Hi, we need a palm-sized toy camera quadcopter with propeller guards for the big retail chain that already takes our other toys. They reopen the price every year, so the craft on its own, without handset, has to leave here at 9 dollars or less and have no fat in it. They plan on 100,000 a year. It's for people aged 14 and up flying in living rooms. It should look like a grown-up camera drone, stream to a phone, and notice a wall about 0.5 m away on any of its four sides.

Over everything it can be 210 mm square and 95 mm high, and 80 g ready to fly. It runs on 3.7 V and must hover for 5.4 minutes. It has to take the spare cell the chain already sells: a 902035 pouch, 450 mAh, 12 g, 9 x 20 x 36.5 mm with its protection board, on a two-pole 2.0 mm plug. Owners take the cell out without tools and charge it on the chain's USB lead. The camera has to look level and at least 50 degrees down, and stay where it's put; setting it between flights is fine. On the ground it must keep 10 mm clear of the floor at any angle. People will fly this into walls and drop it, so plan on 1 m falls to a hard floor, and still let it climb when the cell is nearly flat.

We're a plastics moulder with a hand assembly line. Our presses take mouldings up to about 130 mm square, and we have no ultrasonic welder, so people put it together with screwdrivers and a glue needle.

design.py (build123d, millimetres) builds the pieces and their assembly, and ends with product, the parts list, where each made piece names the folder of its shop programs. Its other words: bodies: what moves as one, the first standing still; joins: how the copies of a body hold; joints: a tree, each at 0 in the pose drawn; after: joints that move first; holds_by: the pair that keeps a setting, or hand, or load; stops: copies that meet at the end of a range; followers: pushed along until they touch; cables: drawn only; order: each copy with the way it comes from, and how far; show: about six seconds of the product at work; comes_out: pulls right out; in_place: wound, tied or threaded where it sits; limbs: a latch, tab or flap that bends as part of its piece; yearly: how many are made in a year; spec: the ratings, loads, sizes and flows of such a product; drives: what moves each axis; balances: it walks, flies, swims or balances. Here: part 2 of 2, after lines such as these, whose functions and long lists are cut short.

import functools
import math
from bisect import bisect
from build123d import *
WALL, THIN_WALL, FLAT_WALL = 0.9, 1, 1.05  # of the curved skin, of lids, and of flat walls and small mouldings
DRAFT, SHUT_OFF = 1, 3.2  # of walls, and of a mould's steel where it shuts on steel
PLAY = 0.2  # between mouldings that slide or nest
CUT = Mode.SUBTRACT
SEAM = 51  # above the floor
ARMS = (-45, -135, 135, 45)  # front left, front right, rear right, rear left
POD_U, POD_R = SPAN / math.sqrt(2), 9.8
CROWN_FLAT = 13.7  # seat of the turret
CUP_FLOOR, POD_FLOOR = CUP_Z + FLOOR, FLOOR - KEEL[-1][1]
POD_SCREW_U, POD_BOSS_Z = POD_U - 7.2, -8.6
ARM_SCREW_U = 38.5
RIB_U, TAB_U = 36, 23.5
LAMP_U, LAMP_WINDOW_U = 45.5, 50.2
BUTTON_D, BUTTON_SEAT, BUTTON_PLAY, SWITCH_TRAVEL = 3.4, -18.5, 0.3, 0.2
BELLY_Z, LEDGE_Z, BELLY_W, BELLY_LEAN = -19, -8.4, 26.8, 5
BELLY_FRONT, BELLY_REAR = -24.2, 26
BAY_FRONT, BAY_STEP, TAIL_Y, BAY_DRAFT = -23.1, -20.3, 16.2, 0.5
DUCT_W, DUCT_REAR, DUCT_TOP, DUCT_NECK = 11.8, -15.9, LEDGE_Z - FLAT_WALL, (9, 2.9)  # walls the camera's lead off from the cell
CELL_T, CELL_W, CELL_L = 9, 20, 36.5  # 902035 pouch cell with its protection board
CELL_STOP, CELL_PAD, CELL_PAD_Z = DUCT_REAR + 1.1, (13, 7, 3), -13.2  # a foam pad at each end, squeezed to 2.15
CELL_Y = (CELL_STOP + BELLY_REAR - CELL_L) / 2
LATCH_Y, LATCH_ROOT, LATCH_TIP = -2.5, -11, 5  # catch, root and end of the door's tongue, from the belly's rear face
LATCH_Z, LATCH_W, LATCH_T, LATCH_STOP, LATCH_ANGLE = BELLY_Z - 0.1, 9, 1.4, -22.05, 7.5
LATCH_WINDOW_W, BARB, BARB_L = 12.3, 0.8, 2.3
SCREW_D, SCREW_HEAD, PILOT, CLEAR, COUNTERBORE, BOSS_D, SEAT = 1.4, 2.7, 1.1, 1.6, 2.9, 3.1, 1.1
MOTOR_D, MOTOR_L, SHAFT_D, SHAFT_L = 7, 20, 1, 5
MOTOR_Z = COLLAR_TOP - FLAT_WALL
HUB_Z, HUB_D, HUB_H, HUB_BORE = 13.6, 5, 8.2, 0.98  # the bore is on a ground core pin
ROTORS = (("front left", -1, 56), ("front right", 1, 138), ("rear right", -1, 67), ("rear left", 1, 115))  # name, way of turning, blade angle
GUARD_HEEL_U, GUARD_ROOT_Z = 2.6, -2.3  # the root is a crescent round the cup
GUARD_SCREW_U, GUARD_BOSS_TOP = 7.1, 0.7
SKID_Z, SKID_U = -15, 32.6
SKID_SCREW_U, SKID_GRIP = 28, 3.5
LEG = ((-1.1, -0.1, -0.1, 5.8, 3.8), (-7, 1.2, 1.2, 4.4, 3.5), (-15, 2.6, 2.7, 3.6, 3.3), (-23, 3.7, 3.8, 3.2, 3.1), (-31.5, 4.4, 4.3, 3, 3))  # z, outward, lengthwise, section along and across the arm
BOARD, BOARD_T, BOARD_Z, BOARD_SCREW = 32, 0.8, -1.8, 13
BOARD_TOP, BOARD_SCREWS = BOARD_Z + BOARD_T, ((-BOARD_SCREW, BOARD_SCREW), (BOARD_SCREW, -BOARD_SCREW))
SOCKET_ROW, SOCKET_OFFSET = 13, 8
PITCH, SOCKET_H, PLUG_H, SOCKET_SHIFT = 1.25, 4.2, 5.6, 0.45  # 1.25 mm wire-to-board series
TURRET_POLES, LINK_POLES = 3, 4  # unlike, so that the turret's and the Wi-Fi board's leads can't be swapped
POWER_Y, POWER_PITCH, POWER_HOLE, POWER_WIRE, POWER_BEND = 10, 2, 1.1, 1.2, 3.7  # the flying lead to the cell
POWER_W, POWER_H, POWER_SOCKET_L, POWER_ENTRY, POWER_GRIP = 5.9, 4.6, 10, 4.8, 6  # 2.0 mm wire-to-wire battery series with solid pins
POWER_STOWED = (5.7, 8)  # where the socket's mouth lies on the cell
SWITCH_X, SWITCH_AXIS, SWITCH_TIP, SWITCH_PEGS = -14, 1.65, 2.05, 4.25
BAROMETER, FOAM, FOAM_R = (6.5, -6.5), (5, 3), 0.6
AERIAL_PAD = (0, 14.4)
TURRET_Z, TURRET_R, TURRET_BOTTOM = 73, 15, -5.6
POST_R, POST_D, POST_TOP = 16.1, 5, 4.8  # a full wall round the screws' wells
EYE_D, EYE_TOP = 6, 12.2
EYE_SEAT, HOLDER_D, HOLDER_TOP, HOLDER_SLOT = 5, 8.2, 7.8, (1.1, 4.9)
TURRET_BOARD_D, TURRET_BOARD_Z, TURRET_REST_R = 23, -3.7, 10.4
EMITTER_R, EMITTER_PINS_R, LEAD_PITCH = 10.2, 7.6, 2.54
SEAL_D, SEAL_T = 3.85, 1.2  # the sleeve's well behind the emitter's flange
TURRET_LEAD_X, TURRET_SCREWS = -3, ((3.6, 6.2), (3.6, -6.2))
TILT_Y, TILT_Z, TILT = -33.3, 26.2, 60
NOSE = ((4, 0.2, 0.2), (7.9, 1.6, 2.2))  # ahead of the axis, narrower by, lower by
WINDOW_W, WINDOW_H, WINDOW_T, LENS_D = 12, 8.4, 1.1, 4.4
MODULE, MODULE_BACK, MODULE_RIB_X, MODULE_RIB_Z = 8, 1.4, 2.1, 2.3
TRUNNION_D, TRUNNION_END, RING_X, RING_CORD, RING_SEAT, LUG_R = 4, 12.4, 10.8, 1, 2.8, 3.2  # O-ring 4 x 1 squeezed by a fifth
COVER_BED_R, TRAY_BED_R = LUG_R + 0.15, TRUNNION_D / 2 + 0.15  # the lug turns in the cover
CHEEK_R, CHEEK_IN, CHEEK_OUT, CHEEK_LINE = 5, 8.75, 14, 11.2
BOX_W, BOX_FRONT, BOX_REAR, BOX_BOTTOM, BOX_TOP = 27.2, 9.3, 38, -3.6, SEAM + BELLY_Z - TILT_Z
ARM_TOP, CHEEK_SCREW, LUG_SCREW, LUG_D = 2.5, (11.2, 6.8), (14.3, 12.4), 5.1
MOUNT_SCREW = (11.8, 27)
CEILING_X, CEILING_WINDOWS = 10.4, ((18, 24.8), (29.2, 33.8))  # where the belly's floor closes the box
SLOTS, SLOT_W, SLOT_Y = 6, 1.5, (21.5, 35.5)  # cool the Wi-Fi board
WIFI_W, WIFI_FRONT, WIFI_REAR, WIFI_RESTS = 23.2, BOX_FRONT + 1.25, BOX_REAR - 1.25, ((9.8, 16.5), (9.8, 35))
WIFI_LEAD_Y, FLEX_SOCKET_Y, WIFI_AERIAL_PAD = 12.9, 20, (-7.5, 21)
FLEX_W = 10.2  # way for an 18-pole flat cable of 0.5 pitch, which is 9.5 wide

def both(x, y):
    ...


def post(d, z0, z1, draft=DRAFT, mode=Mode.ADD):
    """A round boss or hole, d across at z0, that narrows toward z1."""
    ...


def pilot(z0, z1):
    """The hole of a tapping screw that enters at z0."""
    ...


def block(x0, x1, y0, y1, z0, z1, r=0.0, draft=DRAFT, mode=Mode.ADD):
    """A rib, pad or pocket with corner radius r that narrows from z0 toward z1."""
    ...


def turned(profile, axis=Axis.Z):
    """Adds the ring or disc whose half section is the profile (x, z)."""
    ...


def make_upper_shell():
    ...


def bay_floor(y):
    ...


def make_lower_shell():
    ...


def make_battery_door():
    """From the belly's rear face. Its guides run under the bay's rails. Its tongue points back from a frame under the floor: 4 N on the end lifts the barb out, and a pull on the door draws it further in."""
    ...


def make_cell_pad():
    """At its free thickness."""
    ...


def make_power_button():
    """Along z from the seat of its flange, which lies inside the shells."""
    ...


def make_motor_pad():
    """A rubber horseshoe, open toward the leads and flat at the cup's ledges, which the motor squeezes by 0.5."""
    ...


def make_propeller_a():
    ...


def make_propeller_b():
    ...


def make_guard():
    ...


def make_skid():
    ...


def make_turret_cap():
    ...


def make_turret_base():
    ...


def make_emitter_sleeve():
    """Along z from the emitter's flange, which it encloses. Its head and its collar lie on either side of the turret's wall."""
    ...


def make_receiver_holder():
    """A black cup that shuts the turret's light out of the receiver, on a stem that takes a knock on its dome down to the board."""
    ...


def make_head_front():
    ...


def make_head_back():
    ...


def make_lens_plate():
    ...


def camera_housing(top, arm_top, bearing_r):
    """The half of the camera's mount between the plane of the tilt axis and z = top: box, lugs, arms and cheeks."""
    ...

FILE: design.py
def mount_spigot(inset, z, mode=Mode.ADD):
    """Locates the mount in the mouth of the belly's duct, and lets the lead out."""
    less = PLAY / 2 + inset
    block(-DUCT_W / 2 + less, DUCT_W / 2 - less, BAY_FRONT - TILT_Y + less, DUCT_REAR - TILT_Y - less, z, BOX_TOP + 1.2, r=0.7, draft=0.6, mode=mode)


def make_camera_cover():
    ceiling = BOX_TOP - FLAT_WALL
    with BuildPart() as cover:
        add(camera_housing(BOX_TOP, ARM_TOP, COVER_BED_R))
        with Locations(*both(*MOUNT_SCREW)):
            post(BOSS_D + 0.6, 0, ceiling, draft=-0.6)
            post(CLEAR, 0, BOX_TOP, draft=0, mode=CUT)
        with Locations(*[p for rest in WIFI_RESTS for p in both(*rest)]):
            post(1.5, ceiling, BOARD_T)
        with Locations(*both(CEILING_X, 0)):
            for front, rear in CEILING_WINDOWS:
                block(-1.9, 1.9, front, rear, ceiling, BOX_TOP, r=0.6, mode=CUT)
        mount_spigot(0, BOX_TOP)
        mount_spigot(FLAT_WALL, ceiling - 0.1, mode=CUT)
        with Locations(*both(*LUG_SCREW)):
            pilot(0, ceiling)
        with Locations(*both(*CHEEK_SCREW)):
            post(CLEAR, 0, SEAT, draft=0, mode=CUT)
            post(COUNTERBORE, SEAT, CHEEK_R, draft=-DRAFT, mode=CUT)
    return cover.part


def make_camera_tray():
    floor = BOX_BOTTOM + FLAT_WALL
    with BuildPart() as tray:
        add(camera_housing(BOX_BOTTOM, BOX_BOTTOM, TRAY_BED_R))
        with Locations(*both(*MOUNT_SCREW)):
            post(LUG_D, 0, BOX_BOTTOM, draft=0)
        with Locations(*[p for rest in WIFI_RESTS for p in both(*rest)]):
            post(1.5, floor, 0)
        with Locations(*both(*MOUNT_SCREW), *both(*LUG_SCREW)):
            post(CLEAR, 0, -SEAT, draft=0, mode=CUT)
            post(COUNTERBORE, -SEAT, BOX_BOTTOM, draft=-0.5, mode=CUT)
        with Locations(*both(*CHEEK_SCREW)):
            pilot(0, BOX_BOTTOM)
        block(-FLEX_W / 2, FLEX_W / 2, BOX_FRONT - 1, BOX_FRONT + 2, 0, -2, mode=CUT)
        with GridLocations(2 * SLOT_W, 0, SLOTS, 1):
            block(-SLOT_W / 2, SLOT_W / 2, *SLOT_Y, BOX_BOTTOM, floor, r=0.6, mode=CUT)
    return tray.part


# Bare boards, underside on z = 0

ARM_SOCKETS = [Rot(0, 0, arm - 45) * place for arm in ARMS for place in (Location((SOCKET_OFFSET, SOCKET_ROW), 0), Location((SOCKET_ROW, SOCKET_OFFSET), -90))]  # motor, lamp
TURRET_SOCKET, LINK_SOCKET = Location((SOCKET_ROW, 0), -90), Location((0, -SOCKET_ROW), 180)


def pin_holes(count, pitch, d):
    with GridLocations(pitch, 0, count, 1):
        Circle(d / 2, mode=CUT)


def make_flight_board():
    with BuildPart() as board:
        with BuildSketch():
            RectangleRounded(BOARD, BOARD, 3)
            with GridLocations(2 * BOARD_SCREW, 2 * BOARD_SCREW, 2, 2):
                Circle(CLEAR / 2, mode=CUT)
            with Locations(*ARM_SOCKETS):
                pin_holes(2, PITCH, 0.5)
            with Locations(TURRET_SOCKET):
                pin_holes(TURRET_POLES, PITCH, 0.5)
            with Locations(LINK_SOCKET):
                pin_holes(LINK_POLES, PITCH, 0.5)
            with Locations((0, POWER_Y)):
                pin_holes(2, POWER_PITCH, POWER_HOLE)
            with Locations(Location((SWITCH_X, 0), 90)):
                pin_holes(2, SWITCH_PEGS, 0.9)
        extrude(amount=BOARD_T)
    return board.part


def make_turret_board():
    with BuildPart() as board:
        with BuildSketch():
            Circle(TURRET_BOARD_D / 2)
            with Locations(*TURRET_SCREWS):
                Circle(CLEAR / 2, mode=CUT)
            with PolarLocations(EMITTER_PINS_R, 4):
                with Locations(Rot(0, 0, 90)):
                    pin_holes(2, LEAD_PITCH, 0.9)
            with Locations(Rot(0, 0, 90)):
                pin_holes(3, 2, 0.8)
            with Locations(Location((TURRET_LEAD_X, 0), 90)):
                pin_holes(TURRET_POLES, PITCH, 0.5)
        extrude(amount=BOARD_T)
    return board.part


def make_wifi_board():
    with BuildPart() as board:
        with BuildSketch():
            with Locations((0, (WIFI_FRONT + WIFI_REAR) / 2)):
                RectangleRounded(WIFI_W, WIFI_REAR - WIFI_FRONT, 1)
            with Locations(*both(*MOUNT_SCREW)):
                Circle(BOSS_D / 2 + 0.5, mode=CUT)
            with Locations((0, WIFI_LEAD_Y)):
                pin_holes(LINK_POLES, PITCH, 0.5)
        extrude(amount=BOARD_T)
    return board.part


def make_barometer_foam():
    with BuildPart() as foam:
        block(-FOAM[0] / 2, FOAM[0] / 2, -FOAM[0] / 2, FOAM[0] / 2, 0, FOAM[1], r=FOAM_R, draft=0)
    return foam.part


# Bought parts


def make_motor_can():
    with BuildPart() as can:
        post(MOTOR_D, 0, -MOTOR_L, draft=0)
        fillet(can.edges().sort_by(Axis.Z)[-1], 0.4)
        post(2.5, 0, 0.5, draft=0)
        post(MOTOR_D - 1, -MOTOR_L, 0.4 - MOTOR_L, draft=0, mode=CUT)
        post(SHAFT_D + 0.06, 0.5, 2 - MOTOR_L, draft=0, mode=CUT)
    return can.part


def make_motor_shaft():
    with BuildPart() as shaft:
        post(SHAFT_D, SHAFT_L, 3 - MOTOR_L, draft=0)
        chamfer(shaft.edges().sort_by(Axis.Z)[-1], 0.1)
    return shaft.part


def make_reverse_motor_can():
    """The same outside; its brushes are set for the other way of turning."""
    return make_motor_can()


def make_reverse_motor_shaft():
    return make_motor_shaft()


def screw(length):
    with BuildPart() as part:
        turned([(0, -length), (0.15, -length), (SCREW_D / 2, 1.1 - length), (SCREW_D / 2, 0), (SCREW_HEAD / 2, 0), (SCREW_HEAD / 2, 0.65), (0.95, 1.15), (0, 1.15)])
        with PolarLocations(0, 2, 0, 180):
            block(-0.7, 0.7, -0.18, 0.18, 1.15, 0.5, draft=5, mode=CUT)
    return part.part


def make_short_screw():
    return screw(4)


def make_screw():
    return screw(5)


def make_long_screw():
    return screw(10)


def make_friction_ring():
    """At its free size."""
    with BuildPart() as ring:
        Torus((TRUNNION_D + RING_CORD) / 2, RING_CORD / 2)
    return ring.part


def lamp_body():
    """A 3 mm lamp along z from the back of its flange."""
    post(3.8, 0, 1, draft=0)
    post(3, 1, 3.7, draft=0)
    with Locations((0, 0, 3.7)):
        Sphere(1.5, 0, 90, align=(Align.CENTER, Align.CENTER, Align.MIN))


def make_status_lamp():
    with BuildPart() as lamp:
        lamp_body()
        with GridLocations(LEAD_PITCH, 0, 2, 1):
            post(0.5, 0, -2.5, draft=0)
    return lamp.part


def make_emitter():
    """Its leads are bent toward -y, into the board."""
    back = EMITTER_PINS_R - EMITTER_R
    with BuildPart() as lamp:
        lamp_body()
        for x in (LEAD_PITCH / 2, -LEAD_PITCH / 2):
            with BuildLine() as lead:
                FilletPolyline((x, 0, 0), (x, 0, back), (x, TURRET_BOARD_Z - 0.7, back), radius=0.7)
            sweep(Face(Wire.make_circle(0.25, Plane((x, 0, 0)))), lead.line)
    return lamp.part


def make_emitter_seal():
    """Black potting that closes the sleeve behind the emitter, round its leads."""
    with BuildPart() as seal:
        post(SEAL_D, 0, -SEAL_T, draft=0)
        with GridLocations(LEAD_PITCH, 0, 2, 1):
            post(0.5, 0, -SEAL_T, draft=0, mode=CUT)
    return seal.part


def make_receiver():
    with BuildPart() as eye:
        post(EYE_D, EYE_SEAT, EYE_TOP, draft=0)
        fillet(eye.edges().sort_by(Axis.Z)[-1], EYE_D / 2 - 0.05)
        with GridLocations(0, 2, 1, 3):
            post(0.5, EYE_SEAT, TURRET_BOARD_Z - 0.7, draft=0)
    return eye.part


def make_camera_module():
    """Along z from the tilt axis."""
    shoulder = NOSE[-1][0] - WINDOW_T - FLAT_WALL
    with BuildPart() as module:
        block(-MODULE / 2, MODULE / 2, -MODULE / 2, MODULE / 2, MODULE_BACK, 4, draft=0)
        post(7, 4, shoulder, draft=0)
        post(LENS_D, shoulder, shoulder + 1.6, draft=0)
        post(LENS_D - 0.8, shoulder + 1.6, shoulder + 1.1, draft=60, mode=CUT)
    return module.part


def make_battery():
    """Lies on z = 0, its protection board at +y."""
    with BuildPart() as cell:
        block(-CELL_W / 2, CELL_W / 2, 0, CELL_L - 3, 0, CELL_T, draft=0)
        fillet(cell.edges(), 1.2)
        block(-CELL_W / 2 + 1, CELL_W / 2 - 1, CELL_L - 4, CELL_L, 1, CELL_T - 1, r=0.6, draft=0)
    return cell.part


def plug_body(poles, more, z1, mode=Mode.ADD):
    w = (poles - 1) * PITCH / 2 + 0.95 + more
    block(-w, w, -0.65 - more, 1.25 + more, 1.2, z1, draft=0, mode=mode)
    block(-0.4, 0.4, 1, 1.65, 1.2, z1, draft=0, mode=mode)  # key


def socket(poles):
    w = (poles - 1) * PITCH / 2 + 1.5
    with BuildPart() as part:
        block(-w, w, SOCKET_SHIFT - 1.6, SOCKET_SHIFT + 1.6, 0, SOCKET_H, draft=0)
        plug_body(poles, 0, SOCKET_H, CUT)
        with GridLocations(PITCH, 0, poles, 1):
            post(0.35, 0, -BOARD_T - 0.6, draft=0)
    return part.part


def plug(poles):
    with BuildPart() as part:
        plug_body(poles, 0.01, PLUG_H)
    return part.part


def make_lead_socket():
    return socket(2)


def make_lead_plug():
    return plug(2)


def make_link_socket():
    return socket(LINK_POLES)


def make_link_plug():
    return plug(LINK_POLES)


def make_turret_socket():
    return socket(TURRET_POLES)


def make_turret_plug():
    return plug(TURRET_POLES)


def power_tongue(more, mode=Mode.ADD):
    block(-POWER_W / 2 + 0.65 - more, POWER_W / 2 - 0.65 + more, -POWER_ENTRY, 0, 0.7 - more, POWER_H - 0.7 + more, draft=0, mode=mode)
    block(-0.6 + 5 * more, 0.6 - 5 * more, 1 - POWER_ENTRY, 0, POWER_H / 2, POWER_H, draft=0, mode=mode)  # key


def make_battery_socket():
    """On the flying lead. Lies on z = 0, its mouth at the origin and toward +y."""
    with BuildPart() as part:
        block(-POWER_W / 2, POWER_W / 2, -POWER_SOCKET_L, 0, 0, POWER_H, draft=0)
        power_tongue(0, CUT)
    return part.part


def make_battery_plug():
    with BuildPart() as part:
        block(-POWER_W / 2, POWER_W / 2, 0, POWER_GRIP, 0, POWER_H, draft=0)
        with Locations((0, POWER_GRIP / 2)):
            with GridLocations(POWER_W, 1.5, 2, 3):
                block(-0.3, 0.3, -0.35, 0.35, 0, POWER_H, draft=0, mode=CUT)  # grip
        power_tongue(0.01)
    return part.part


def make_flex_socket():
    """Hangs under z = 0, its mouth toward -y."""
    with BuildPart() as part:
        block(-6.55, 6.55, -4.4, 1.2, 0, -2, draft=0)
        block(-4.8, 4.8, -4.4, -1, -0.85, -1.35, draft=0, mode=CUT)
    return part.part


def make_switch_body():
    """Stands on z = 0, its plunger toward -x."""
    with BuildPart() as body:
        block(-1.2, 1.35, -2.25, 2.25, 0, 3.3, draft=0)
        block(-1.2, -0.2, -1.05, 1.05, SWITCH_AXIS - 0.65, SWITCH_AXIS + 0.65, draft=0, mode=CUT)
    return body.part


def make_switch_plunger():
    with BuildPart() as plunger:
        block(-SWITCH_TIP, -0.2 - SWITCH_TRAVEL, -1, 1, SWITCH_AXIS - 0.6, SWITCH_AXIS + 0.6, draft=0)
    return plunger.part


# Places

SHELL = Pos(0, 0, SEAM)
TURRET = Pos(0, 0, TURRET_Z)
CAMERA = Pos(0, TILT_Y, TILT_Z)
ARM = [SHELL * Rot(0, 0, arm) for arm in ARMS]
POD = [arm * Pos(POD_U, 0, 0) for arm in ARM]
ON_BOARD = SHELL * Pos(0, 0, BOARD_TOP)
UPWARD, ALONG_X, FORWARD = Rot(180, 0, 0), Plane.YZ.location, Plane.XZ.location
CELL = SHELL * Pos(0, CELL_Y, bay_floor(CELL_Y)) * Rot(-BAY_DRAFT, 0, 0)
ON_CELL = CELL * Pos(POWER_STOWED[0], POWER_STOWED[1] - CELL_Y, CELL_T)
HUB = [Location((*tuple(pod.position)[:2], SEAM + HUB_Z), angle) for pod, (_, _, angle) in zip(POD, ROTORS)]

if __name__ == "__main__":
    short, medium, long = make_short_screw(), make_screw(), make_long_screw()
    can, shaft, pad, guard, skid = make_motor_can(), make_motor_shaft(), make_motor_pad(), make_guard(), make_skid()
    propeller_a, propeller_b, lamp, emitter, sleeve, ring = make_propeller_a(), make_propeller_b(), make_status_lamp(), make_emitter(), make_emitter_sleeve(), make_friction_ring()
    reverse_can, reverse_shaft, seal, cell_pad = make_reverse_motor_can(), make_reverse_motor_shaft(), make_emitter_seal(), make_cell_pad()
    lead_socket, lead_plug = make_lead_socket(), make_lead_plug()
    assembly = Compound(children=[
        SHELL * make_lower_shell(),  # Lower shell-1
        SHELL * make_upper_shell(),  # Upper shell-1
        *[arm * Pos(u, 0, -SEAT) * UPWARD * medium for u in (ARM_SCREW_U, POD_SCREW_U) for arm in ARM],  # Screw
        *[pod * Pos(0, 0, CUP_FLOOR) * pad for pod in POD],  # Motor pad
        *[pod * Pos(0, 0, MOTOR_Z) * can for pod in POD[::2]],  # Motor can
        *[pod * Pos(0, 0, MOTOR_Z) * shaft for pod in POD[::2]],  # Motor shaft
        *[pod * Pos(0, 0, MOTOR_Z) * reverse_can for pod in POD[1::2]],  # Reverse motor can
        *[pod * Pos(0, 0, MOTOR_Z) * reverse_shaft for pod in POD[1::2]],  # Reverse motor shaft
        *[hub * propeller_a for hub in HUB[::2]],  # Propeller A
        *[hub * propeller_b for hub in HUB[1::2]],  # Propeller B
        *[pod * guard for pod in POD],  # Guard
        *[SHELL * Rot(0, 0, turn) * Pos(SKID_U / math.sqrt(2), 0, SKID_Z) * skid for turn in (0, 180)],  # Skid
        *[arm * Pos(LAMP_U, 0, 0) * ALONG_X * lamp for arm in ARM],  # Status lamp
        SHELL * Pos(0, 0, BOARD_Z) * make_flight_board(),  # Flight board-1
        *[ON_BOARD * Pos(x, y) * short for x, y in BOARD_SCREWS],  # Short screw
        ON_BOARD * Pos(*BAROMETER) * make_barometer_foam(),  # Barometer foam-1
        *[ON_BOARD * place * lead_socket for place in ARM_SOCKETS],  # Lead socket
        *[ON_BOARD * place * lead_plug for place in ARM_SOCKETS],  # Lead plug
        ON_BOARD * LINK_SOCKET * make_link_socket(),  # Link socket-1
        ON_BOARD * LINK_SOCKET * make_link_plug(),  # Link plug-1
        ON_BOARD * TURRET_SOCKET * make_turret_socket(),  # Turret socket-1
        ON_BOARD * TURRET_SOCKET * make_turret_plug(),  # Turret plug-1
        ON_BOARD * Pos(SWITCH_X, 0) * make_switch_body(),  # Switch body-1
        ON_BOARD * Pos(SWITCH_X, 0) * make_switch_plunger(),  # Switch plunger-1
        SHELL * Pos(BUTTON_SEAT, 0, 0) * Rot(0, -90, 0) * make_power_button(),  # Power button-1
        ON_CELL * make_battery_socket(),  # Battery socket-1
        ON_CELL * make_battery_plug(),  # Battery plug-1
        CELL * make_battery(),  # Battery-1
        SHELL * Pos(0, BELLY_REAR, 0) * make_battery_door(),  # Battery door-1
        *[SHELL * Pos(0, y, CELL_PAD_Z) * FORWARD * cell_pad for y in (CELL_STOP + CELL_PAD[2], BELLY_REAR)],  # Cell pad
        TURRET * make_turret_base(),  # Turret base-1
        TURRET * make_turret_cap(),  # Turret cap-1
        TURRET * Pos(0, 0, TURRET_BOARD_Z) * make_turret_board(),  # Turret board-1
        TURRET * make_receiver(),  # Receiver-1
        TURRET * make_receiver_holder(),  # Receiver holder-1
        *[TURRET * Rot(0, 0, 90 * k) * Pos(EMITTER_R, 0) * ALONG_X * emitter for k in range(4)],  # Emitter
        *[TURRET * Rot(0, 0, 90 * k) * Pos(EMITTER_R + 1, 0) * ALONG_X * sleeve for k in range(4)],  # Emitter sleeve
        *[TURRET * Rot(0, 0, 90 * k) * Pos(EMITTER_R, 0) * ALONG_X * seal for k in range(4)],  # Emitter seal
        *[TURRET * Rot(0, 0, arm) * Pos(POST_R, 0, -SEAT) * UPWARD * short for arm in ARMS],  # Short screw
        *[SHELL * Pos(x, y, CROWN_FLAT - FLAT_WALL) * UPWARD * short for x, y in TURRET_SCREWS],  # Short screw
        CAMERA * make_camera_tray(),  # Camera tray-1
        CAMERA * make_camera_cover(),  # Camera cover-1
        CAMERA * make_wifi_board(),  # Wifi board-1
        CAMERA * Pos(0, FLEX_SOCKET_Y) * make_flex_socket(),  # Flex socket-1
        CAMERA * make_head_front(),  # Head front-1
        CAMERA * make_head_back(),  # Head back-1
        CAMERA * FORWARD * make_camera_module(),  # Camera module-1
        CAMERA * FORWARD * Pos(0, 0, NOSE[-1][0] - WINDOW_T) * make_lens_plate(),  # Lens plate-1
        *[CAMERA * Pos(x, 0, 0) * ALONG_X * ring for x in (RING_X, -RING_X)],  # Friction ring
        *[CAMERA * Pos(x, y, SEAT) * short for x, y in both(*CHEEK_SCREW)],  # Short screw
        *[CAMERA * Pos(x, y, -SEAT) * UPWARD * medium for x, y in both(*LUG_SCREW)],  # Screw
        *[CAMERA * Pos(x, y, -SEAT) * UPWARD * long for x, y in both(*MOUNT_SCREW)],  # Long screw
        *[pod * Pos(GUARD_SCREW_U, 0, GUARD_ROOT_Z - SEAT) * UPWARD * short for pod in POD],  # Short screw
        *[arm * Pos(SKID_SCREW_U, 0, SKID_Z + LEG[0][0]) * UPWARD * short for arm in ARM],  # Short screw
    ])


def at(place, *point):
    return list((place * Pos(*point)).position)


def lead(d, colour, place, points, first, last):
    """A wire through points that are given in place; it leaves the first and meets the last in the ways named."""
    spots = [Vector(p) for p in points]
    ways = [Vector(first), *((b - a).normalized() + (c - b).normalized() for a, b, c in zip(spots, spots[1:], spots[2:])), Vector(last)]
    return {"d": d, "finish": colour + " plastic", "through": [["frame", at(place, *p), list((Vector(at(place, *w)) - place.position).normalized())] for p, w in zip(spots, ways)]}


def bend(centre, r, start, end, angle):
    """Points on an arc that begins toward start from its centre and turns toward end."""
    return [tuple(Vector(centre) + (Vector(start) * math.cos(math.radians(a)) + Vector(end) * math.sin(math.radians(a))) * r) for a in range(0, angle + 1, 30)]


def arm_leads(k):
    """Two of 28 AWG to the motor and two of 30 AWG to the lamp of arm k. Red and white are plus."""
    top, rear, wires = BOARD_TOP + PLUG_H, MOTOR_Z - MOTOR_L + 0.5, []
    channel, r = POD_U - MOTOR_D / 2 - 0.4, 2.4
    colours = ("blue", "red") if ROTORS[k][1] < 0 else ("black", "white")
    for pole, colour, lamp_colour in zip((-1, 1), colours, ("red", "black")):
        u, v, _ = at(Rot(0, 0, -45), SOCKET_OFFSET - pole * PITCH / 2, SOCKET_ROW, 0)
        lane = 3.45 + 0.42 * pole
        start = [(u, v, top), (u + 0.8, v, top + 1.8), (u + 2.8, v, top + 2.6), (u + 7, lane, top + 1.5)]
        in_arm = [(SKID_SCREW_U + 2, lane, 2.6), (ARM_SCREW_U, lane, 1.3), (LAMP_U + 1.5, lane, 1), (POD_SCREW_U - 3, lane + 0.3, 2.6), (POD_SCREW_U + 0.6, 3 + 0.5 * pole, 3)]
        in_pod = [(channel - 0.1 + 0.2 * pole, 1.5 + 0.55 * pole, 1.2), (channel, 0.4 + 0.45 * pole, -2), (channel, 0.42 * pole, POD_FLOOR), *bend((channel + r, 0.42 * pole, rear), r, OUTWARD[2], DOWN, 180)]
        wires.append(lead(0.8, colour, ARM[k], [*start, *in_arm, *in_pod], UP, UP))
        side = -pole * 2.3
        wires.append(lead(0.6, lamp_colour, ARM[k], [*((a, -b, c) for a, b, c in start), (RIB_U - 4, side * 0.6 - 1, 2), (ARM_SCREW_U, side, 1.7), (ARM_SCREW_U + 2, 0.9 * side, 1.1), (LAMP_U - 2.5, -pole * LEAD_PITCH / 2, 0)], UP, (1, 0, 0)))
    return wires


def link_leads():
    """Three wires soldered to the turret's board and four to the Wi-Fi board, all plugged on the open flight board.
    The turret's lie folded in the dome, and let the upper shell be held 35 mm off; the camera's come up the duct."""
    top, wires = BOARD_TOP + PLUG_H, []
    turret, wifi = TURRET_Z + TURRET_BOARD_Z - SEAM, (TILT_Y + WIFI_LEAD_Y, TILT_Z + BOARD_T - SEAM)
    neck, low, r, left, right = DUCT_REAR - DUCT_NECK[1] / 2, 1.6, 2.1, OUTWARD[2], OUTWARD[0]
    bowed = [(-SOCKET_ROW, top), (-SOCKET_ROW - 0.6, top + 1.5), (-SOCKET_ROW - 2.1, top + 2.1), (-SOCKET_ROW - 3.7, top + 1.2), (neck, top - 2), (neck, DUCT_TOP + 1), (neck - 1.2, DUCT_TOP - 1.8), (BAY_FRONT + 1.6, DUCT_TOP - 5), (wifi[0], BELLY_Z - 1), wifi]
    colours = ("red", "black", "yellow", "white")
    for k in range(TURRET_POLES):
        p = (k - (TURRET_POLES - 1) / 2) * PITCH
        folded = [*bend((SOCKET_ROW - r, p, top), r, right, UP, 120), (4, p, low + 0.6), (0, p, low), *bend((-8, p, low + r), r, DOWN, left, 180)]
        folded += [*bend((1, p, low + 3 * r), r, DOWN, right, 180), *bend((TURRET_LEAD_X + r, p, low + 5 * r), r, DOWN, left, 90), (TURRET_LEAD_X, p, turret)]
        wires.append(lead(0.6, colours[k], SHELL, folded, UP, UP))
    for k in range(LINK_POLES):
        p = (k - (LINK_POLES - 1) / 2) * PITCH
        wires.append(lead(0.6, colours[k], SHELL, [(p, y, z) for y, z in bowed], UP, DOWN))
    return wires


def battery_leads():
    """The flying lead goes from the board through the comb and lies in a loop on the cell, as do socket, plug and the cell's own lead.
    Its free 34 mm bring the socket over 20 mm clear of the tail; the cell can be drawn right out while it is plugged in."""
    local, wires, r = SHELL.inverse(), [], POWER_BEND
    x, front, z = at(local * ON_CELL, 0, -POWER_SOCKET_L, POWER_H / 2)
    _, rear, low = at(local * ON_CELL, 0, POWER_GRIP, POWER_H / 2)
    _, tabs, cell_top = at(local * CELL, 0, CELL_L - 1.5, CELL_T - 1)
    loop, left, right = r + POWER_PITCH / 2, OUTWARD[2], OUTWARD[0]
    for pole, colour in ((1, "red"), (-1, "black")):
        p = pole * POWER_PITCH / 2
        over = bend((p, POWER_Y + r, BOARD_TOP), r, FRONT, UP, 180)
        under = bend((p, POWER_Y + r, low + r), r, REAR, DOWN, 90)
        back = bend((x - loop, front, z), loop - p, left, FRONT, 180)
        wires.append(lead(POWER_WIRE, colour, SHELL, [*over, *under, (x / 2 - loop + p, POWER_Y - 4, z), *back], UP, REAR))
        y = tabs - 0.7 * p
        across = bend((x - loop, y - loop + p, low), loop - p, right, REAR, 90)
        down = bend((x - 2 * loop, y, low - r), r, UP, left, 90)
        wires.append(lead(POWER_WIRE, colour, SHELL, [(x - p, rear, low), *across, *down[:-1], (down[-1][0], y, cell_top)], REAR, DOWN))
    return wires


def copies(name, first, last=None):
    return [f"{name}-{k}" for k in (range(first, last + 1) if last else range(1, first + 1))]


def put(names, way, travel=30):
    return {"put": [names] if isinstance(names, str) else names, "from": way, "travel": travel}


def moulded(folder, material="ABS", finish="white plastic"):
    return {"folder": folder, "material": material, "finish": finish}


def bought(name, material, finish, grams):
    return {"bought": name, "material": material, "finish": finish, "grams": grams}


UP, DOWN, FRONT, REAR = [0, 0, 1], [0, 0, -1], [0, -1, 0], [0, 1, 0]
OUTWARD = ([1, 0, 0], REAR, [-1, 0, 0], FRONT)
PROPELLERS = ("Propeller A-1", "Propeller B-1", "Propeller A-2", "Propeller B-2")
CANS, SHAFTS = ([f"{kind} {part}-{k}" for k in (1, 2) for kind in ("Motor", "Reverse motor")] for part in ("can", "shaft"))
MOTOR, REVERSE_MOTOR = (f"coreless motor 7 x 20, shaft 1, 3.7 V, 48000 rpm, {way}" for way in ("clockwise, red and blue leads", "anticlockwise, white and black leads"))
SWITCH = "side-push tactile switch 4.5 x 3.4 x 3.3, surface mount, 1.6 N"

product = {
    "name": "Toy camera quadcopter with guards",
    "yearly": 100000,
    "balances": True,
    "pieces": {
        "Upper shell": moulded("upper_shell"),
        "Lower shell": moulded("lower_shell"),
        "Battery door": moulded("battery_door"),
        "Power button": moulded("power_button"),
        "Propeller A": moulded("propeller_a", "PP", "#35373c plastic"),
        "Propeller B": moulded("propeller_b", "PP", "#35373c plastic"),
        "Guard": moulded("guard", "PP"),
        "Skid": moulded("skid", "PP"),
        "Motor pad": moulded("motor_pad", "silicone", "black rubber"),
        "Turret base": moulded("turret_base"),
        "Turret cap": moulded("turret_cap"),
        "Emitter sleeve": moulded("emitter_sleeve", finish="black plastic"),
        "Receiver holder": moulded("receiver_holder", finish="black plastic"),
        "Camera cover": moulded("camera_cover"),
        "Camera tray": moulded("camera_tray"),
        "Head front": moulded("head_front"),
        "Head back": moulded("head_back"),
        "Lens plate": moulded("lens_plate", finish="black plastic"),
        "Flight board": {"folder": "flight_board", "material": "FR4", "finish": "green plastic"},
        "Turret board": {"folder": "turret_board", "material": "FR4", "finish": "green plastic"},
        "Wifi board": {"folder": "wifi_board", "material": "FR4", "finish": "green plastic"},
        "Barometer foam": {"folder": "barometer_foam", "material": "foam", "finish": "black foam"},
        "Cell pad": {"folder": "cell_pad", "material": "foam", "finish": "black foam"},
        "Motor can": bought(MOTOR, "steel, nickel plated", "nickel", 3.31),
        "Motor shaft": bought(MOTOR, "stainless steel", "steel", 0.18),
        "Reverse motor can": bought(REVERSE_MOTOR, "steel, nickel plated", "nickel", 3.31),
        "Reverse motor shaft": bought(REVERSE_MOTOR, "stainless steel", "steel", 0.18),
        "Battery": bought("lithium polymer pouch cell 902035, 3.7 V, 450 mAh, 25 C, with leads and a protection board that reads its own thermistor", "foil pouch, lithium polymer", "aluminium", 12),
        "Battery socket": bought("keyed two-pole battery socket for a flying lead, 2.0 mm pitch, solid pins, 9 A", "PA6", "white plastic", 0.25),
        "Battery plug": bought("keyed two-pole battery plug with grip, 2.0 mm pitch, 9 A", "PA6", "white plastic", 0.25),
        "Lead socket": bought("keyed two-pole board socket, 1.25 mm pitch, upright, 2 A", "PA6", "#e8e0c8 plastic", 0.05),
        "Lead plug": bought("keyed two-pole plug, 1.25 mm pitch, 2 A", "PA6", "white plastic", 0.03),
        "Link socket": bought("keyed four-pole board socket, 1.25 mm pitch, upright, 1 A", "PA6", "#e8e0c8 plastic", 0.08),
        "Link plug": bought("keyed four-pole plug, 1.25 mm pitch, 1 A", "PA6", "white plastic", 0.05),
        "Turret socket": bought("keyed three-pole board socket, 1.25 mm pitch, upright, 1 A", "PA6", "#e8e0c8 plastic", 0.065),
        "Turret plug": bought("keyed three-pole plug, 1.25 mm pitch, 1 A", "PA6", "white plastic", 0.04),
        "Flex socket": bought("flat cable socket, 18 poles, 0.5 mm pitch", "PA6", "#e8e0c8 plastic", 0.17),
        "Switch body": bought(SWITCH, "PA6", "steel", 0.08),
        "Switch plunger": bought(SWITCH, "PA6", "black plastic", 0.01),
        "Status lamp": bought("LED 3 mm, 2 V 20 mA, with soldered leads", "epoxy", "clear", 0.08),
        "Emitter": bought("infrared LED 3 mm, 940 nm, 1.3 V 20 mA", "epoxy", "#15151c plastic", 0.08),
        "Emitter seal": bought("black epoxy potting compound, opaque to infrared", "epoxy", "black plastic", 0.018),

        "Receiver": bought("infrared receiver 38 kHz, 6 mm dome, 2.7 to 5.5 V", "epoxy", "black plastic", 0.28),
        "Camera module": bought("camera module 8 x 8 x 6, 0.3 megapixel, fixed focus, 2.8 V, with JPEG coder and an 18-pole flat cable", "PC", "#1c2026 plastic", 0.4),
        "Friction ring": {"bought": "ORING 4x1"},
        "Short screw": {"bought": "TAPPING 1.4x4"},
        "Screw": {"bought": "TAPPING 1.4x5"},
        "Long screw": {"bought": "TAPPING 1.4x10"},
    },
    "bodies": {
        "frame": ["Lower shell-1"],
        **{f"{name} rotor": [SHAFTS[k], PROPELLERS[k]] for k, (name, _, _) in enumerate(ROTORS)},
        "camera": ["Head front-1", "Head back-1", "Camera module-1", "Lens plate-1", *copies("Friction ring", 2)],  # the rings may slip on either face
        "door": ["Battery door-1", "Cell pad-2"],
        "button": ["Power button-1"],
        "plunger": ["Switch plunger-1"],
    },
    "joins": [
        *[[can, "Lower shell-1", "press"] for can in CANS],  # and squeezed between pad and collar
        *[[prop, shaft, "press"] for prop, shaft in zip(PROPELLERS, SHAFTS)],
        *[[lamp, "Lower shell-1", "glue"] for lamp in copies("Status lamp", 4)],
        *[[part, "Flight board-1", "solder"] for part in (*copies("Lead socket", 8), "Link socket-1", "Turret socket-1", "Switch body-1")],
        *[[part, "Turret board-1", "solder"] for part in (*copies("Emitter", 4), "Receiver-1")],
        ["Flex socket-1", "Wifi board-1", "solder"],
        *[[f"{kind} plug-{k + 1}", f"{kind} socket-{k + 1}", "press"] for kind, count in (("Lead", 8), ("Link", 1), ("Turret", 1), ("Battery", 1)) for k in range(count)],  # held by their contacts and friction ramps
        *[[f"Emitter {part}-{k}", f"Emitter-{k}", "glue"] for part in ("sleeve", "seal") for k in range(1, 5)],  # by the potting
        *[[part, "Head front-1", "glue"] for part in ("Head back-1", "Camera module-1", "Lens plate-1")],
        ["Barometer foam-1", "Flight board-1", "glue"],
        ["Cell pad-1", "Lower shell-1", "glue"],
        ["Cell pad-2", "Battery door-1", "glue"],
        ["Battery-1", "Lower shell-1", "rests"],  # between its pads; with the door off it slides out, to be charged on the USB lead that comes with the handset
        ["Battery socket-1", "Battery-1", "rests"],
    ],
    "joints": [
        *[{"name": name, "type": "hinge", "on": "frame", "moves": f"{name} rotor", "at": list(hub.position), "axis": [0, 0, way]} for (name, way, _), hub in zip(ROTORS, HUB)],
        {"name": "camera tilt", "type": "hinge", "on": "frame", "moves": "camera", "at": [0, TILT_Y, TILT_Z], "axis": [1, 0, 0], "range": [0, TILT], "holds_by": ["Friction ring-1", "Camera tray-1"]},
        {"name": "door", "type": "slide", "on": "frame", "moves": "door", "at": [0, BELLY_REAR, SEAM + BELLY_Z / 2], "axis": REAR, "range": [0, 20], "comes_out": True, "after": {"latch": LATCH_ANGLE}, "holds_by": ["Battery door-1", "Lower shell-1"]},  # the barb's square face
        {"name": "button", "type": "slide", "on": "frame", "moves": "button", "at": [BUTTON_SEAT, 0, SEAM], "axis": [1, 0, 0], "range": [0, BUTTON_PLAY + SWITCH_TRAVEL]},
        {"name": "plunger", "type": "slide", "on": "frame", "moves": "plunger", "at": at(ON_BOARD, SWITCH_X, 0, SWITCH_AXIS), "axis": [1, 0, 0], "range": [0, SWITCH_TRAVEL]},
    ],
    "followers": [{"joint": "plunger", "between": ["Switch plunger-1", "Power button-1"], "toward": -1}],
    "limbs": [{"name": "latch", "of": "Battery door-1", "box": [[-LATCH_W / 2 - 0.3, LATCH_ROOT + 0.05, LATCH_STOP + 0.5], [LATCH_W / 2 + 0.3, LATCH_TIP + 1, BELLY_Z + BARB + 0.1]], "at": [0, BELLY_REAR + LATCH_ROOT, SEAM + LATCH_Z - LATCH_T / 2], "axis": [-1, 0, 0], "range": [0, LATCH_ANGLE]}],
    "stops": [
        *[{"joint": "camera tilt", "at": angle, "between": [half, "Camera tray-1"]} for angle, half in ((0, "Head back-1"), (TILT, "Head front-1"))],
        {"joint": "door", "at": 0, "between": ["Battery door-1", "Lower shell-1"]},
        {"joint": "button", "at": 0, "between": ["Power button-1", "Lower shell-1"]},
        {"joint": "plunger", "at": SWITCH_TRAVEL, "between": ["Switch plunger-1", "Switch body-1"]},
    ],
    # Each motor drives its propeller directly, with 0.74 mN m an ampere and a winding of 0.95 ohm (it is sold for 25 gf at 1.4 A on a 55 mm propeller).
    #   Hover: 17.8 gf each at 17,900 rpm, 0.84 mN m, 1.25 A and 2.55 V; 1.45 W of heat go into the wash, which passes along the can.
    #   Full throttle: 30 gf at 23,200 rpm, 1.4 mN m, 2 A and 3.7 V, or 1.7 times the weight; with the cell's sag 1.6 times when it is full and 1.3 when it is spent.
    "drives": [{"joint": name, "by": [CANS[k], SHAFTS[k]], "rated": 0.0011, "peak": 0.0014, "speed": 126000, "brake": False} for k, (name, _, _) in enumerate(ROTORS)],
    # Rails: VBAT, 3.7 V from the cell by its lead, the battery plug and the flying lead, 3.9 A in hover and 8.5 A at most.
    #   +3V0, 60 mA, from a regulator on the flight board: controller, radio, inertial sensor, barometer, current amplifier and turret.
    #   +2V8, 300 mA, from a low-dropout regulator on the Wi-Fi board, which holds it down to the cell's cut-off at 3 V under load: processor (it runs from 2.3 V) and camera.
    # Power button: its switch carries only the 0.2 mA that starts the regulator; the controller then holds that on.
    # Motors: from VBAT through a low-side MOSFET with a flyback diode and a shunt; two wires along each arm. Blocked, one would draw 3.9 A:
    #   the controller reads each shunt through an amplifier (0.5 V an ampere) in the middle of each pulse, holds its current to 2 A by the pulse width, and stops all four if one stays at that limit under part throttle for 0.2 s.
    # Lamps: 10 mA each from VBAT through one MOSFET, two wires along each arm. There are no brakes, encoders or fans.
    # Turret: four emitters and the receiver on its own controller; +3V0, ground and one serial line by three wires.
    # Camera: JPEG frames of some 30 kB by the flat cable to the Wi-Fi board, which takes switched VBAT, ground and a serial pair by four wires.
    # Stop: the power button resets the controller through a transistor, so that all four gates fall whatever its program does.
    #   A held stick, a lost signal, a blocked rotor or a spent cell makes the program drop them.
    "cables": [
        *[wire for k in range(4) for wire in arm_leads(k)],
        *link_leads(),
        *battery_leads(),
        {"d": 0.3, "finish": "#b8742a plastic", "through": [["camera", at(CAMERA, 0, -MODULE_BACK, -1), REAR], ["frame", at(CAMERA, 0, 3, 1.2), REAR], ["frame", at(CAMERA, 0, BOX_FRONT - 1, -1.1), REAR], ["frame", at(CAMERA, 0, FLEX_SOCKET_Y - 1, -1.1), REAR]]},  # a flat cable 9.5 wide, bowed for the tilt
        lead(0.6, "grey", SHELL, [(*AERIAL_PAD, BOARD_TOP), (-1.2, 14.3, 0.9), (-3.4, 14, 2.4), (-5, 12, 7.4), (-11, 6, 8.4), (-12.5, -4, 8)], UP, FRONT),  # radio aerial
        lead(0.6, "grey", CAMERA, [(*WIFI_AERIAL_PAD, BOARD_T), (WIFI_AERIAL_PAD[0], 23.5, 3.4), (WIFI_AERIAL_PAD[0], 30, 3.4), (-4, 33.5, 3.4), (7.5, 33.5, 3.4)], UP, [1, 0, 0]),  # Wi-Fi aerial
    ],
    "order": [
        {"put": ["Lower shell-1"]},
        put("Cell pad-1", REAR, 50),
        put(copies("Motor pad", 4), UP),
        *[put([can, shaft], UP) for can, shaft in zip(CANS, SHAFTS)],
        put(copies("Status lamp", 4), UP),
        {"group": "head", "steps": [
            {"put": ["Head front-1"]},
            put("Camera module-1", REAR),
            put("Head back-1", REAR),
            put("Lens plate-1", FRONT),
            put("Friction ring-1", OUTWARD[0], 10),
            put("Friction ring-2", OUTWARD[2], 10),
        ]},
        {"group": "wifi", "steps": [{"put": ["Wifi board-1"]}, put("Flex socket-1", DOWN)]},
        # The mount is built in its cover, upside down, so that the flat cable's socket lies open to be latched until the tray goes on
        {"group": "mount", "steps": [
            {"put": ["Camera cover-1"]},
            put("@wifi", DOWN),
            put("@head", DOWN),
            put("Camera tray-1", DOWN),
            put(copies("Screw", 9, 10), DOWN),
            put(copies("Short screw", 9, 10), UP),
        ]},
        put("@mount", DOWN),  # its lead goes up the duct ahead of it
        put(copies("Long screw", 2), DOWN),
        {"group": "flight board", "steps": [
            {"put": ["Flight board-1"]},
            put(["Switch body-1", "Switch plunger-1"], UP),
            put([*copies("Lead socket", 8), "Link socket-1", "Turret socket-1", "Barometer foam-1"], UP),
        ]},
        put("@flight board", UP),  # its flying lead is first passed out of the tail and pressed into the comb
        put(copies("Short screw", 2), UP),
        put([*copies("Lead plug", 8), "Link plug-1"], UP),
        put("Power button-1", UP),
        {"group": "turret board", "steps": [
            {"put": ["Turret board-1"]},
            put(copies("Emitter", 4), UP),
            *[put(f"Emitter sleeve-{k + 1}", way, 10) for k, way in enumerate(OUTWARD)],
            {"put": copies("Emitter seal", 4), "in_place": "poured"},
            put("Receiver holder-1", UP),
            put("Receiver-1", UP),
        ]},
        {"group": "turret", "steps": [{"put": ["Turret base-1"]}, put("@turret board", UP), put("Turret cap-1", UP), put(copies("Short screw", 3, 6), DOWN)]},
        {"group": "top", "steps": [{"put": ["Upper shell-1"]}, put("@turret", UP), put(copies("Short screw", 7, 8), DOWN)]},
        put("Turret plug-1", UP),  # with the top held over the open board
        put("@top", UP),
        put(copies("Screw", 8), DOWN),
        put([*copies("Guard", 4), *copies("Skid", 2)], DOWN),
        put(copies("Short screw", 11, 18), DOWN),
        put(list(PROPELLERS), UP),
        put("Battery-1", REAR, 50),
        {"group": "plugged lead", "steps": [{"put": ["Battery socket-1"]}, put("Battery plug-1", REAR, 10)]},  # outside the tail
        put("@plugged lead", REAR),
        {"group": "padded door", "steps": [{"put": ["Battery door-1"]}, put("Cell pad-2", FRONT)]},
        put("@padded door", REAR),
    ],
    "show": [
        {"move": {name: 720 for name, _, _ in ROTORS}, "seconds": 1.5},
        {"move": {**{name: 2520 for name, _, _ in ROTORS}, "camera tilt": TILT}, "seconds": 2.2, "steady": True},
        {"move": {**{name: 4320 for name, _, _ in ROTORS}, "camera tilt": 0}, "seconds": 2.2, "steady": True},
    ],
    "spec": {"grams": 62, "volts": 3.7, "watts": 14.5, "run_hours": 0.09},
}
